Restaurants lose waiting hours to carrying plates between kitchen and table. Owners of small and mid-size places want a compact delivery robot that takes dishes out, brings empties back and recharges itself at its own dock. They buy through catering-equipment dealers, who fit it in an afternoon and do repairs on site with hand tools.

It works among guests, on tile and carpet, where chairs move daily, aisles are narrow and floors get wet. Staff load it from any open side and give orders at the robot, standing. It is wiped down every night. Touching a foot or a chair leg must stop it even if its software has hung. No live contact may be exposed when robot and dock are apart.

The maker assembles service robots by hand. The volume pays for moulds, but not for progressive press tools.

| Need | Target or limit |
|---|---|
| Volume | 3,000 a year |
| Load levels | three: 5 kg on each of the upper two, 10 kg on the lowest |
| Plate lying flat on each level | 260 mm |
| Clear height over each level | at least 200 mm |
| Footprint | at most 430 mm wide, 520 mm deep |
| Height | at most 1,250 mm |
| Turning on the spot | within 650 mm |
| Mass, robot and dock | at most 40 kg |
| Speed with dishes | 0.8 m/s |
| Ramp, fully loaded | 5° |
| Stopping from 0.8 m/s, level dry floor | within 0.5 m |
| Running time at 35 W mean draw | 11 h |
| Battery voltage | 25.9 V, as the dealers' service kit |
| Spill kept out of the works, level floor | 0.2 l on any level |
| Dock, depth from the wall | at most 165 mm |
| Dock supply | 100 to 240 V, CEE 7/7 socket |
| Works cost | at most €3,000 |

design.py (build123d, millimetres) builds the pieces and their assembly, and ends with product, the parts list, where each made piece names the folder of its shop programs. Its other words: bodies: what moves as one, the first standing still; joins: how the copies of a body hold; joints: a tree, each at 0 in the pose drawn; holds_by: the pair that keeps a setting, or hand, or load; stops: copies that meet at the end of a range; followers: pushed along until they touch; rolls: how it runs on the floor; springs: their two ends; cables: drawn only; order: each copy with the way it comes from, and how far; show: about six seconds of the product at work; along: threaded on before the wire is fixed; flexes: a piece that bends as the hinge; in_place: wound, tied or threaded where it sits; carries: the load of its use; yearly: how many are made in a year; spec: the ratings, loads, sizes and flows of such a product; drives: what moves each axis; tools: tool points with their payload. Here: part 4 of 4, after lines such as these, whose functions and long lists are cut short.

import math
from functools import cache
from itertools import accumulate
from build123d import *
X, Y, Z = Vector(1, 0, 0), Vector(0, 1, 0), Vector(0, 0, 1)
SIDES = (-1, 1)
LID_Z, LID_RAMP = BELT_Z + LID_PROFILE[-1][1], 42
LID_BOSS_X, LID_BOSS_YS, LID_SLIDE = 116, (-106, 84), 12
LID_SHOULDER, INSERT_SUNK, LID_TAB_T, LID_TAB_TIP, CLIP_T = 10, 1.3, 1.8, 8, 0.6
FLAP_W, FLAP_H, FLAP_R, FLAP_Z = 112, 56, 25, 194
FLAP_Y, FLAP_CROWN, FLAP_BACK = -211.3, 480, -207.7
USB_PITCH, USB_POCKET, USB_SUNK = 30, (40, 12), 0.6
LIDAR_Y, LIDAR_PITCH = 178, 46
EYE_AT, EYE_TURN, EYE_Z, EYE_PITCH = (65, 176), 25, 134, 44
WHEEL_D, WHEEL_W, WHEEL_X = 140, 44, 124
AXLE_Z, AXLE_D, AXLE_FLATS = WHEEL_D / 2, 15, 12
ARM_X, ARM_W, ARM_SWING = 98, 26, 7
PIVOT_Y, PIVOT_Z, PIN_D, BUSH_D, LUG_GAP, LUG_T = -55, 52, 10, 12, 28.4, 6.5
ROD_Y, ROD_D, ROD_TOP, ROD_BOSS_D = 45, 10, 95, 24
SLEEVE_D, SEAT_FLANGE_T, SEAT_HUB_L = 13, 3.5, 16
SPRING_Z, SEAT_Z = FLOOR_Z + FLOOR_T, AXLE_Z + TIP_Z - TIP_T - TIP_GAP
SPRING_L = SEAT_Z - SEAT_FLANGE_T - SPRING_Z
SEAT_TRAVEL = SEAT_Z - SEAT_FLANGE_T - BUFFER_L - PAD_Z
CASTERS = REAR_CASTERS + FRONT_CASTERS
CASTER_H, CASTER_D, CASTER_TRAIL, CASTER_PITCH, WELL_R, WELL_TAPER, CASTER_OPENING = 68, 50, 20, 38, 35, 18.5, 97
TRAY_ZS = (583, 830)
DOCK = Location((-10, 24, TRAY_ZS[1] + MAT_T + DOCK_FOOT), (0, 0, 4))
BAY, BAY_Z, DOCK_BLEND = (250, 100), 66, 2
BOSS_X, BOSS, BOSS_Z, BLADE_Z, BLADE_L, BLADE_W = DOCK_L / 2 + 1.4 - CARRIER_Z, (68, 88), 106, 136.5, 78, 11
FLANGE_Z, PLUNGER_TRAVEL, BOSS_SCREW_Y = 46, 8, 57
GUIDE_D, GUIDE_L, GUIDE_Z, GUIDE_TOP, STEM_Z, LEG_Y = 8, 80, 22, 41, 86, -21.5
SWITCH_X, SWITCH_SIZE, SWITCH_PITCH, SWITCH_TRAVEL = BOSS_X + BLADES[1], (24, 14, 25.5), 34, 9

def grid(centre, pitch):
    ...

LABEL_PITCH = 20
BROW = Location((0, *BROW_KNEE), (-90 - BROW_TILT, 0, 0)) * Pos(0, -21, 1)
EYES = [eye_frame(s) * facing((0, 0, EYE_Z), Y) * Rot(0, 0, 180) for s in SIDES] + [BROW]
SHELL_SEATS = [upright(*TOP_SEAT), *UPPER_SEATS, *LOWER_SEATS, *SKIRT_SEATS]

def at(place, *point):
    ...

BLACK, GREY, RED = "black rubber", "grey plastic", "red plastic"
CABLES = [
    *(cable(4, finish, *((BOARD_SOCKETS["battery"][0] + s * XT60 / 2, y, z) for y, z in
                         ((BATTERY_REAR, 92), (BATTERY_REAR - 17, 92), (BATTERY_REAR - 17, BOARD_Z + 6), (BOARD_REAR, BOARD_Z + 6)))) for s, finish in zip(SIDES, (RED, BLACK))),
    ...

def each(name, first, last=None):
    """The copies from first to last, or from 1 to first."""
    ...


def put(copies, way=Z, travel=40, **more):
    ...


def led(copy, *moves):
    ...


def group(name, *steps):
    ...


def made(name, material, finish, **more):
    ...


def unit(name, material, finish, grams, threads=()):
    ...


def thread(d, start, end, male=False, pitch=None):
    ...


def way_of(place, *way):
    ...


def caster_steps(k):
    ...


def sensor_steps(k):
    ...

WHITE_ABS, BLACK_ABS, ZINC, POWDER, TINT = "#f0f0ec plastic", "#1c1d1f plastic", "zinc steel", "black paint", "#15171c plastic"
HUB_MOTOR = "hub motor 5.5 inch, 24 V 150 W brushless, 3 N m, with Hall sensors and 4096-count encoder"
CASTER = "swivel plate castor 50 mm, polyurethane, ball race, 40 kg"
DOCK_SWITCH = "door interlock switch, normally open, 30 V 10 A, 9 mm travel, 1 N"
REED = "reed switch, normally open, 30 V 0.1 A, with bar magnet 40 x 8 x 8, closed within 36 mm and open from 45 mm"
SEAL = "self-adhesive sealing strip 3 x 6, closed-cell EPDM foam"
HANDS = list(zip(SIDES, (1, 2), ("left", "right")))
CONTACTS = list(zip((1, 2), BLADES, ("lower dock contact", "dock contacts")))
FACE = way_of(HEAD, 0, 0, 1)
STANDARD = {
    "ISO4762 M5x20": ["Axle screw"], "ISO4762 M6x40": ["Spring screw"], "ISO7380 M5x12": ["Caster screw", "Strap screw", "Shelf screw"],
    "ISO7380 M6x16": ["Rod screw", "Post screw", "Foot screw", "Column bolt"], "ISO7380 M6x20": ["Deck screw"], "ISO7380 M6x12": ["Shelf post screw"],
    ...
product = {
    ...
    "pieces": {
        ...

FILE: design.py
        **made("Right upright", "aluminium 6063-T6", "aluminium"),
        **made("Tray beam", "structural steel S355", POWDER),
        **made("Cross beam", "mild steel S235", POWDER),
        **made("Neck", "structural steel S355", ZINC),
        **made("Camera bracket", "galvanised steel DX51D", ZINC),
        **made("Rear shell", "ABS V0", WHITE_ABS),
        **made("Front shell", "ABS V0", WHITE_ABS),
        **made("Fascia", "PC", TINT),
        **made("Strip carrier", "ABS V0", BLACK_ABS),
        **made("Charging strip", "brass C260", "nickel"),
        **made("Jack plate", "steel DC01", POWDER),
        **made("Flap", "ABS", WHITE_ABS),
        **made("Flap tab", "rubber EPDM", "#d8d6c8 plastic"),
        **made("Lid", "ABS V0", BLACK_ABS),
        **made("Bumper", "rubber EPDM", BLACK),
        **made("Front cover", "ABS", WHITE_ABS),
        **made("Camera window", "acrylic", TINT),
        **made("Rear cover", "ABS", BLACK_ABS),
        **made("Tray top", "ABS", BLACK_ABS),
        **made("Tray pan", "ABS", "#dcddd9 plastic"),
        **made("Mat", "silicone", "#2c2e30 plastic"),
        **made("Diffuser", "acrylic", "white plastic"),
        **made("Light board", "FR4", "white plastic"),
        **made("Cap", "ABS", WHITE_ABS),
        **made("Top window", "PC", "#6d7076 plastic"),
        **made("Chin", "ABS", BLACK_ABS),
        **made("Head back", "ABS", WHITE_ABS),
        **made("Bezel", "ABS", WHITE_ABS),
        **made("Screen tape", "foam", "black foam"),
        **made("Dock housing", "ABS V0", "#e2e2de plastic"),
        **made("Dock back", "ABS V0", "#c9c9c5 plastic"),
        **made("Contact boss", "ABS V0", "#c9c9c5 plastic"),
        **made("Plunger", "ABS V0", "#c9c9c5 plastic"),
        **made("Dock contact", "brass C260", "nickel"),
        **made("Dock spring", "spring steel", "spring steel"),
        **made("Dock board", "FR4", "green plastic"),
        "Motor stator": unit(HUB_MOTOR, "steel", "steel", 1400),
        "Motor rotor": unit(HUB_MOTOR, "aluminium", POWDER, 1200),
        "Tyre": unit(HUB_MOTOR, "rubber", BLACK, 400),
        "Caster plate": unit(CASTER, "steel", ZINC, 80),
        "Caster fork": unit(CASTER, "steel", ZINC, 70),
        "Caster wheel": unit(CASTER, "polyurethane", GREY, 45),
        "Bush": unit("flanged polymer plain bearing 10 x 12 x 10", "acetal (POM)", GREY, 1),
        "Bump switch": unit("ribbon safety switch in two zones, front and rear, normally closed, 30 V 1 A", "PVC", BLACK, 90),
        "Battery": unit("lithium-ion battery pack 25.9 V 20.8 Ah, 7S8P, with protection board, 50 A fuse, thermistor and RS-485 gauge", "ABS", "#2f5fa8 plastic", 3500),
        "Motor driver": unit("two-channel hub servo driver 24 V, 15 A, 30 A peak, CAN, with stop input and winding terminals", "aluminium", POWDER, 450),
        "Computer": unit("navigation computer 12 V 12 W with inertial unit, USB hub, amplifier, CAN, RS-485 and I/O port", "aluminium", "aluminium", 420),
        "Lidar": unit("2D lidar 5 V 2 W, 20 m", "PC", TINT, 200, [thread(3, (x, y, 0), (x, y, 9)) for x, y in grid((0, 0), (LIDAR_PITCH, LIDAR_PITCH))]),
        "Depth camera": unit("stereo depth camera, USB 5 V 1.5 W", "aluminium", TINT, 40, [thread(3, (s * EYE_PITCH / 2, 0, 0), (s * EYE_PITCH / 2, 0, 6)) for s in SIDES]),
        "Label camera": unit("infrared camera 120 deg with ring light, USB 5 V 1.5 W", "aluminium", TINT, 45,
                             [thread(3, (s * LABEL_PITCH / 2, 0, 0), (s * LABEL_PITCH / 2, 0, 7)) for s in SIDES]),
        "Plate detector": unit("binocular camera module, USB 5 V 0.5 W", "PC", TINT, 8),
        "Speaker": unit("boxed speaker 4 ohm 3 W", "ABS", BLACK_ABS, 35),
        "Touchscreen": unit("touchscreen 10.1 inch 1280 x 800 with cover glass, 4 W", "glass", "#0c0d10 plastic", 480),
        "Tablet board": unit("Android computer module 12 V 4 W, 2 GB, 16 GB, 2.4 GHz radio", "FR4", "green plastic", 70),
        "Power button": unit("latching push button switch 22 mm, 36 V 5 A", "stainless steel", "stainless steel", 30, [thread(22, (0, 0, 0), (0, 0, -14), True, 1)]),
        "Power button nut": unit("panel nut M22 x 1", "brass", "nickel", 4, [thread(22, (0, 0, 0), (0, 0, 3), pitch=1)]),
        "Stop button": unit("emergency stop switch 16 mm, latching, normally closed, 30 V 3 A", "PA6", "#c8231c plastic", 22, [thread(16, (0, 0, 0), (0, 0, -11), True, 1)]),
        "Stop button nut": unit("panel nut M16 x 1", "PA6", BLACK_ABS, 1, [thread(16, (0, 0, 0), (0, 0, 4), pitch=1)]),
        "USB socket": unit("USB-A panel socket", "PVC", BLACK_ABS, 10, [thread(3, (s * USB_PITCH / 2, 0, 0), (s * USB_PITCH / 2, 0, -6)) for s in SIDES]),
        "Magnet": unit("ring magnet 13 x 6 x 3, NdFeB", "NdFeB", "nickel", 2.4),
        "Limiter": unit("flanged compression limiter for M4, 6 x 2.4, flange 11", "steel", ZINC, 1),
        "Lug limiter": unit("flanged compression limiter for M4, 6 x 3, flange 11", "steel", ZINC, 1),
        "Spring pin": unit("slotted spring pin ISO 8752 5 x 10", "spring steel", "blackened steel", 1),
        "Lid screw": unit("shoulder screw ISO 7379 6 x 10, M5", "steel", "blackened steel", 6, [thread(5, (0, 0, 0), (0, 0, -9.5), True)]),
        "Clip nut": unit("spring clip nut M4 for 1.8 mm panels", "spring steel", ZINC, 2, [thread(4, (0, 0, -LID_TAB_T / 2), (0, 0, -5.2))]),
        "Lid seal": unit(SEAL, "foam", "black foam", 1),
        "Tray seal": unit(SEAL, "foam", "black foam", 1),
        "Stalk seal": unit("self-adhesive sealing strip 3 x 3, closed-cell EPDM foam", "foam", "black foam", 0.5),
        "Motor plug": unit("in-line motor plug, keyed, 3 power and 7 signal poles, 30 A", "PVC", BLACK, 12),
        "Cable tie": unit("cable tie 3.6 x 150", "PA6", BLACK_ABS, 0.7),
        "Terminal": unit("crimp ring terminal M3, angled, 1.5 mm2", "copper", "nickel", 0.5),
        "Grommet": unit("snap-in cable grommet 32 mm", "rubber", BLACK, 3),
        "Charger": unit("lithium battery charger 100-240 V, 29.4 V 4 A, class I, with fuse, thermal cut-out and earth terminal", "aluminium", "aluminium", 520),
        "Dock switch": unit(DOCK_SWITCH, "PA6", BLACK_ABS, 12),
        "Switch button": unit(DOCK_SWITCH, "acetal (POM)", GREY, 0.5),
        "Reed switch": unit(REED, "PA6", BLACK_ABS, 3),
        "Reed magnet": unit(REED, "NdFeB", "nickel", 19),
        "Indicator": unit("LED light bar, blue, 24 V 0.3 W", "PC", "#4a4cff plastic", 6),
        "Cord bush": unit("cord grip grommet for 6 mm cable", "rubber", BLACK, 1),
        "Cord clamp": unit("cord clamp bar, 18 mm between holes", "PA6", "white plastic", 1),
        "Mains plug": unit("mains plug CEE 7/7, 250 V 16 A", "PVC", BLACK, 50),
        "Shell screw": {"bought": "ISO7380 M4x12", "finish": "white paint"},
        **{name: {"bought": size} for size, names in STANDARD.items() for name in names},
    },
    "bodies": {
        "chassis": ["Chassis-1"],
        **{f"{hand} arm": [f"Swing arm-{k}", f"Motor stator-{k}", f"Axle clamp-{k}", *each("Bush", 2 * k - 1, 2 * k), *each("Axle screw", 2 * k - 1, 2 * k),
                           f"Caster plate-{k}", *each("Caster screw", 4 * k - 3, 4 * k)] for s, k, hand in HANDS},
        **{f"{hand} wheel": [f"Motor rotor-{k}", f"Tyre-{k}"] for s, k, hand in HANDS},
        **{f"caster fork {k}": [f"Caster fork-{k}"] for k in range(1, 5)},
        **{f"caster wheel {k}": [f"Caster wheel-{k}"] for k in range(1, 5)},
        **{f"{hand} spring seat": [f"Spring seat-{k}", f"Buffer-{k}", f"Wheel spring-{k}"] for s, k, hand in HANDS},
        "flap": ["Flap-1", "Flap tab-1", "Magnet-1"],
        **{f"plunger {k}": [f"Plunger-{k}", f"Guide pin-{k}", f"Dock contact-{k}"] for k in (1, 2)},
        "switch button": ["Switch button-1"],
    },
    "joins": [
        *([f"Bush-{k}", f"Swing arm-{(k + 1) // 2}", "press"] for k in range(1, 5)),
        *([buffer, seat, "press"] for buffer, seat in zip(each("Buffer", 4), each("Spring seat", 2) + each("Spring cap", 2))),
        *([f"Battery pad-{k}", "Battery strap-1" if k <= 2 else "Battery-1", "glue"] for k in range(1, 5)),
        *([copy, "Shelf-1", "press"] for copy in each("Standoff", 6) + each("Driver nut", 4)),
        *([f"{name}-{j}", f"{hand.title()} upright-1", "press"] for s, k, hand in HANDS for name in ("Column nut", "Spring pin") for j in range(6 * k - 5, 6 * k + 1)),
        *([f"Spring pin-{6 * k - 5 + j}", seat, "press"] for k in (1, 2) for j, seat in enumerate(2 * ["Column foot-1"] + 2 * [f"Tray beam-{k}"] + 2 * [f"Tray beam-{k + 2}"])),
        *([copy, "Deck-1", "press"] for copy in each("Clinch nut", 4)),  # the sheet flows into the grooves of clinch nuts, standoffs and studs
        *([copy, "Deck-1", "snap"] for copy in each("Grommet", 2)),
        *([f"Tray beam-{k + i}", f"Cross beam-{k + j}", "weld"] for k in (1, 3) for i in (0, 1) for j in (0, 1)),
        *([f"Stud-{k}", f"Charging strip-{(k + 1) // 2}", "press"] for k in range(1, 5)),
        *([copy, "Lid-1", "press"] for copy in each("Insert", 4)),  # knurled and set with heat
        *([copy, seat, "glue"] for copy, seat in zip(each("Diffuser", 3), [*each("Tray pan", 2), "Chin-1"])),
        *([f"Mat-{k}", f"Tray top-{k}", "rests"] for k in (1, 2)),
        *([f"Tray seal-{k}", f"Tray top-{k}", "glue"] for k in (1, 2)),
        *(["Screen tape-1", seat, "glue"] for seat in ("Bezel-1", "Touchscreen-1")),
        *([f"{name}-{k}", f"Plunger-{k}", how] for k in (1, 2) for name, how in (("Dock contact", "snap"), ("Guide pin", "press"))),
        *([copy, "Dock housing-1", "glue"] for copy in each("Rear dock foot", 2) + each("Front dock foot", 2)),
        ["Bump switch-1", "Chassis-1", "glue"], ["Fascia-1", "Front shell-1", "glue"], ["Camera window-1", "Front cover-1", "glue"], ["Top window-1", "Cap-1", "glue"],
        ["Lid seal-1", "Lid-1", "glue"], ["Clip nut-1", "Lid-1", "clamp"], ["Magnet-1", "Flap-1", "glue"], ["Flap tab-1", "Flap-1", "glue"],
        ["Stalk seal-1", "Front cover-1", "glue"], ["Cable tie-1", "Deck-1", "tie"], ["Reed switch-1", "Contact boss-1", "glue"], ["Reed magnet-1", "Strip carrier-1", "glue"], ["Indicator-1", "Dock housing-1", "glue"], ["Dock back-1", "Mat-2", "rests"],
    ],
    "joints": [
        *({"name": f"{hand} suspension", "type": "hinge", "on": "chassis", "moves": f"{hand} arm", "at": [s * ARM_X, PIVOT_Y, PIVOT_Z], "axis": list(X),
           "range": [-ARM_SWING, ARM_SWING]} for s, k, hand in HANDS),
        *({"name": f"{hand} spring", "type": "slide", "on": "chassis", "moves": f"{hand} spring seat", "at": [s * ARM_X, ROD_Y, SEAT_Z - SEAT_HUB_L / 2], "axis": list(-Z),
           "range": [0, SEAT_TRAVEL]} for s, k, hand in HANDS),
        *({"name": f"{hand} wheel", "type": "hinge", "on": f"{hand} arm", "moves": f"{hand} wheel", "at": [s * (WHEEL_X + WHEEL_W / 2), 0, AXLE_Z], "axis": list(-X)} for s, k, hand in HANDS),
        *({"name": f"caster swivel {k}", "type": "hinge", "on": body, "moves": f"caster fork {k}", "at": [x, y, CASTER_H - 10], "axis": list(Z)}
          for k, ((x, y), body) in enumerate(zip(CASTERS, ("left arm", "right arm", "chassis", "chassis")), 1)),
        *({"name": f"caster wheel {k}", "type": "hinge", "on": f"caster fork {k}", "moves": f"caster wheel {k}", "at": [x, y - CASTER_TRAIL, CASTER_D / 2], "axis": list(-X)}
          for k, (x, y) in enumerate(CASTERS, 1)),
        {"name": "flap", "type": "hinge", "on": "chassis", "moves": "flap", "at": [0, FLAP_Y - 1, FLAP_Z + FLAP_H / 2 + 0.5], "axis": list(-X), "range": [0, 175],
         "flexes": "Flap tab-1", "holds_by": ["Magnet-1", "Catch screw-1"]},
        *({"name": name, "type": "slide", "on": "chassis", "moves": f"plunger {k}", "at": list(at(DOCK, BOSS_X + x, 0, BAY_Z)), "axis": list(-Z), "range": [0, PLUNGER_TRAVEL]}
          for k, x, name in CONTACTS),
        {"name": "dock switch", "type": "slide", "on": "chassis", "moves": "switch button", "at": list(at(DOCK, SWITCH_X, LEG_Y, FLANGE_Z - 12)), "axis": list(-Z), "range": [0, SWITCH_TRAVEL]},
    ],
    "followers": [
        *({"joint": f"{hand} spring", "between": [f"Spring seat-{k}", f"Swing arm-{k}"], "toward": -1} for s, k, hand in HANDS),
        {"joint": "dock switch", "between": ["Switch button-1", "Plunger-2"], "toward": -1},
    ],
    "stops": [
        *(stop for s, k, hand in HANDS for stop in (
            {"joint": f"{hand} suspension", "at": ARM_SWING, "between": [f"Swing arm-{k}", f"Buffer-{k + 2}"]},
            {"joint": f"{hand} suspension", "at": -ARM_SWING, "between": [f"Swing arm-{k}", f"Spring seat-{k}"]},  # the seat then stands on its buffer
            {"joint": f"{hand} spring", "at": 0, "between": [f"Spring seat-{k}", f"Spring cap-{k}"]},
            {"joint": f"{hand} spring", "at": SEAT_TRAVEL, "between": [f"Buffer-{k}", "Chassis-1"]})),
        *({"joint": name, "at": 0, "between": [f"Plunger-{k}", "Contact boss-1"]} for k, x, name in CONTACTS),
        *({"joint": name, "at": PLUNGER_TRAVEL, "between": [f"Guide pin-{k}", "Dock back-1"]} for k, x, name in CONTACTS),
    ],
    "springs": [
        *({"copy": f"Wheel spring-{k}", "from": [f"{hand} spring seat", [s * ARM_X, ROD_Y, SPRING_Z + SPRING_L]], "to": ["chassis", [s * ARM_X, ROD_Y, SPRING_Z]]} for s, k, hand in HANDS),
        *({"copy": f"Dock spring-{k}", "from": ["chassis", list(at(DOCK, BOSS_X + x, 0, GUIDE_TOP))], "to": [f"plunger {k}", list(at(DOCK, BOSS_X + x, 0, STEM_Z))]} for k, x, name in CONTACTS),
    ],
    "drives": [{"joint": f"{hand} wheel", "by": [f"Motor stator-{k}", f"Motor rotor-{k}"], "rated": 3, "peak": 8, "speed": 980, "brake": False} for s, k, hand in HANDS],
    "rolls": {"along": list(Y), "wheels": [*([f"{hand} wheel", f"Tyre-{k}"] for s, k, hand in HANDS), *([f"caster wheel {k}", f"Caster wheel-{k}"] for k in range(1, 5))]},
    "tools": [{"on": "Lid-1", "at": [0, -10, LID_Z], "payload_kg": 10}, *({"on": f"Tray top-{k}", "at": [0, -20, z], "payload_kg": 5} for k, z in enumerate(TRAY_ZS, 1))],
    "carries": [{"on": ["Lid-1"], "newtons": 100}, {"on": ["Tray top-1"], "newtons": 50}, {"on": ["Tray top-2"], "newtons": 50}],
    # Rails: battery 25.9 V on 4 mm2 leads; drive rail 25.9 V, 12 A rated and 30 A peak, through a 30 A fuse and a 40 A relay that closes once the rail is precharged,
    # which a 0.2 A PTC fuse guards; electronics through a 5 A fuse of their own and the power button to the converters, 12 V 3 A (1.7 A drawn) and 5 V 5 A (3.8 A drawn).
    # Hub motors, with their Hall sensors and encoders: one lead each, through the axle and an in-line plug, to the two-channel driver,
    # which speeds them up at 0.5 m/s2 (0.3 up a ramp), brakes them at 1.3 m/s2 and talks CAN with the computer.
    # The computer's inertial unit feels the slope, and the computer keeps the robot to 0.4 m/s down a ramp.
    # The plug's signal poles: 5 V, ground, three Hall sensors, encoder A and B.
    # Stop button, both zones of the bump switch and a 0.2 s watchdog on the computer's heartbeat: each drops a latching relay, without software.
    # The driver's stop input brakes both wheels, and about 1.5 s later the drive rail is cut. Only a reset pulse sets the latch again, with the button released
    # and the bumper clear; after the stop button it must be asked for on the screen. The computers stay on.
    # Holding: two relays short the windings, and a comparator lets them pull in only once the drive rail is under 8 V.
    # The wheels roll free when the screen's push key drops them, and whenever the power is off.
    # Computer: 12 V and 5 V from the board; lidar, cameras, plate detectors and USB socket on its USB ports, speakers on its amplifier, head on Ethernet.
    # Its signal lead reads battery, drive rail, stop loop, latch, bumper, strips and jack, and the battery's gauge; it doesn't drive while the jack is live.
    # Head: 12 V from the board. Tray lights: 5 V, switched on the board. Charging: 29.4 V 4 A from strips or jack through blocking diodes, so that the strips are dead.
    # Dock: three-core mains cord to the charger, whose case is earthed; then through the dock board's fuse, its relay and the plunger's switch to the two contacts,
    # which are dead until the robot pushes them in. The reed switch feeds the relay's coil, and closes only for the robot's magnet.
    "cables": CABLES,
    "order": [
        put("Chassis-1"),
        put("Bump switch-1", Z, 110),
        put(each("Spring rod", 2)), put(each("Rod screw", 2), -Z), put(each("Wheel spring", 2), Z, 70),
        *(step for s, k, hand in HANDS for step in (
            group(f"{hand} seat", put(f"Spring seat-{k}"), put(f"Buffer-{k}", -Z, 20)), put(f"@{hand} seat", Z, 60),
            group(f"{hand} rocker", put(f"Swing arm-{k}"), put(f"Bush-{2 * k - 1}", -X, 15), put(f"Bush-{2 * k}", X, 15), *caster_steps(k)),
            put(f"@{hand} rocker", Z, 130), put(f"Pivot pin-{k}", -s * X, 50), put(f"Clip-{k}", Z, 40),
            group(f"{hand} cap", put(f"Spring cap-{k}"), put(f"Buffer-{k + 2}", -Z, 50)), put(f"@{hand} cap"))),
        put(each("Spring screw", 2), Z, 45),
        *caster_steps(3), *caster_steps(4),
        group("front strap", put("Battery strap-1"), put(each("Battery pad", 2), -Y)), put("@front strap", Z, 100), put(each("Strap screw", 3, 4), Z, 90),
        put(each("Shelf post", 2), Z, 100), put(each("Shelf post screw", 2), -Z),
        group("shelf", put("Shelf-1"), put(each("Standoff", 6) + each("Driver nut", 4), -Z, 15), put("Power board-1"), put(each("Board screw", 6), Z, 15), put("Motor driver-1"), put(each("Driver screw", 4)),
              *(step for k, eye in enumerate(EYES[:2], 1) for step in (put(f"Depth camera-{k}", way_of(eye, 0, 0, 1), 20), put(each("Camera screw", 2 * k - 1, 2 * k), way_of(eye, 0, 0, -1), 12))),
              put("Lidar-1"), put(each("Lidar screw", 4), -Z, 15)),
        put("@shelf", Z, 60), put(each("Shelf screw", 2) + each("Shelf post screw", 3, 4)),
        put(each("Motor plug", 2)), put("Battery-1", -Y, 270), put(each("Battery pad", 3, 4), -Y, 20), led("Battery strap-2", -Y * 8, Z * 120), put(each("Strap screw", 2), Z, 90),
        put(each("Post", 4), Z, 120), put(each("Post screw", 4), -Z),
        group("deck", put("Deck-1"), put(each("Clinch nut", 4), -Z, 10), put(each("Grommet", 2), Z, 15), put("Slot liner-1", -Z), put(each("Liner screw", 2), Z, 25),
              put("Computer-1"), put(each("Computer screw", 4)), {"put": ["Cable tie-1"], "in_place": "tied"}, put("Column foot-1"), put(each("Foot screw", 4))),
        put("@deck", Z, 60), put(each("Deck screw", 4)),
        *(step for s, k, hand in HANDS for step in (
            group(f"{hand} upright", put(f"{hand.title()} upright-1"), put(each("Column nut", 6 * k - 5, 6 * k), -s * X)), put(f"@{hand} upright", Z, 100))),
        *(step for k in (1, 3) for step in (group(f"tray frame {(k + 1) // 2}", put(each("Tray beam", k, k + 1)), put(each("Cross beam", k, k + 1), -Z, 20)),
                                            put(f"@tray frame {(k + 1) // 2}", -Y))),
        *(put(each(name, 6 * k - 5, 6 * k), s * X, 25) for name in ("Spring pin", "Column bolt") for s, k, hand in HANDS),
        group("neck", put("Neck-1"), put("Label camera-1"), put(each("Label camera screw", 2), -Z, 15),
              group("brow", put("Camera bracket-1"), put("Depth camera-3", way_of(BROW, 0, 0, 1), 20), put(each("Camera screw", 5, 6), way_of(BROW, 0, 0, -1), 12)),
              put("@brow", Y, 30), put(each("Bracket screw", 2), Y, 15)),
        put("@neck", Z, 110), put(each("Neck bolt", 4), Y),
        group("front shell", put("Front shell-1"), put("Fascia-1", Y, 30), put(each("Speaker", 2), -Y), put(each("Speaker screw", 4), -Y, 20)),
        put("@front shell", Y, 240), put(each("Lug limiter", 2), Z, 10), put(each("Lug screw", 2), Z, 20), put(each("Shell screw", 6, 7), Y, 30),
        group("front cover", put("Front cover-1"), put("Camera window-1", Y, 15), put("Stalk seal-1", FACE, 20)),
        put("@front cover", Y, 100), put(each("Front cover screw", 4), -Y, 45),
        group("cap", put("Cap-1"), put("Top window-1", Z, 10)), put("@cap"), put(each("Cap screw", 4), -Z, 25),
        group("head", put("Head back-1"), put("Tablet board-1", FACE, 30), put(each("Tablet screw", 4), FACE, 15), put("Bezel-1", FACE, 20),
              put(each("Head screw", 4), -FACE, 20), put("Screen tape-1", FACE, 10), put("Touchscreen-1", FACE, 20)),
        put("@head", FACE, 60), put(each("Stalk screw", 4), -FACE, 20),
        put("Rear cover-1", -Y, 340), put(each("Rear cover screw", 8), -Y, 45),
        group("lid", put("Lid-1"), put(each("Insert", 4), -Z, 15), put(each("Lid screw", 4), -Z, 20), put("Clip nut-1", -Z, 20), put("Lid seal-1", Y, 40)),
        led("@lid", -Y * LID_SLIDE, Z * 85, -Y * 120),
        group("rear shell", put("Rear shell-1"),
              group("carrier", put("Strip carrier-1"),
                    *(step for k in (1, 2) for step in (group(f"strip {k}", put(f"Charging strip-{k}"), put(each("Stud", 2 * k - 1, 2 * k), -Y, 15)), put(f"@strip {k}", -Y, 15))),
                    put(each("Stud nut", 4), Y, 20), put(each("Terminal", 2), Y, 20), put(each("Terminal nut", 2), Y, 20), put("Reed magnet-1", -Y, 15)),
              put("@carrier", Y, 30), put(each("Carrier screw", 2), Y, 15),
              group("jack", put("Jack plate-1"), put("Charging jack-1", -Y, 20), put("Jack nut-1", Y, 20)),
              put("@jack", -Y, 30), put(each("Jack plate screw", 2), -Y, 20), put("Power button-1", -Y), put("Power button nut-1", Y),
              put("USB socket-1", Y, 15), put(each("USB screw", 2), -Y, 20), put("Catch screw-1", -Y, 25),
              group("flap", put("Flap-1"), put("Magnet-1", Y, 10), put("Flap tab-1", Y, 10)), put("@flap", -Y, 45)),
        put("@rear shell", -Y, 240), *(put(f"Shell screw-{k}", seat.z_dir, 30) for k, seat in enumerate(SHELL_SEATS[:5], 1)),
        *(step for k in (1, 2) for step in (
            group(f"tray pan {k}", put(f"Tray pan-{k}"), *sensor_steps(k)), put(f"@tray pan {k}", -Z, 40),
            group(f"tray top {k}", put(f"Tray top-{k}"), put(f"Tray seal-{k}", Y)), led(f"@tray top {k}", Z * 30, -Y * 80),
            put(each("Tray frame screw", 4 * k - 3, 4 * k) + each("Tray side screw", 2 * k - 1, 2 * k), -Z, 25), put(f"Mat-{k}", Z, 20))),
        group("chin", put("Chin-1"), *sensor_steps(3), put("Stop button-1", -Y), led("Stop button nut-1", Y * 28, Z * 30)),
        put("@chin", Vector(0, -0.8, -0.6), 70), put(each("Chin screw", 4) + each("Wing screw", 2), -Z, 30),
        put("Bumper-1", -Z, 60), put(each("Limiter", 6), -Z, 10), put(each("Bumper screw", 6), -Z, 20),
        *(put([f"Motor stator-{k}", f"Motor rotor-{k}", f"Tyre-{k}"], -Z, 130) for k in (1, 2)), put(each("Axle clamp", 2), -Z, 50), put(each("Axle screw", 4), -Z, 60),
        group("dock", put("Dock housing-1"), put("Indicator-1", way_of(DOCK, -1, 0, 0), 15), put("Cord bush-1", -Z, 20),
              put(each("Rear dock foot", 2) + each("Front dock foot", 2), way_of(DOCK, 1, 0, 0), 10),
              group("dock back", put("Dock back-1"), put(["Charger-1", "Dock board-1"], Z, 80), put(["Dock switch-1", "Switch button-1"]),
                    put(each("Dock unit screw", 10), Z, 50), put("Cord clamp-1"), put(each("Cord clamp screw", 2)), put(each("Dock spring", 2), Z, 60),
                    *(step for k in (1, 2) for step in (group(f"plunger {k}", put(f"Plunger-{k}"), put(f"Dock contact-{k}", Z, 50), put(f"Guide pin-{k}", -Z, 70)),
                                                        put(f"@plunger {k}", Z, 80))),
                    group("boss", put("Contact boss-1"), put("Reed switch-1", -Z, 30)), put("@boss", Z, 100), put(each("Boss screw", 2), Z, 70)),
              put("@dock back", -Z, 145), put(each("Dock screw", 6), -Z, 115)),
        led("@dock", -Y * 20, Z * 15, -Y * 330), put("Mains plug-1"),
    ],
    "show": [
        {"move": {"flap": 150, "dock contacts": 6, "lower dock contact": 6}, "seconds": 0.7},
        {"move": {"flap": 0, "dock contacts": 0, "lower dock contact": 0}, "light": True, "seconds": 0.6},
        {"move": {"roll": 900}, "seconds": 2.2},
        {"move": {f"caster swivel {k}": 180 for k in range(1, 5)}, "seconds": 0.6},
        {"move": {"roll": 0}, "seconds": 2.2},
    ],
    "spec": {"size": [None, 468, 1231], "grams": 36600, "volts": 25.9, "watts": 35, "run_hours": 11},  # robot 34.4 kg and dock 2.2 kg
}
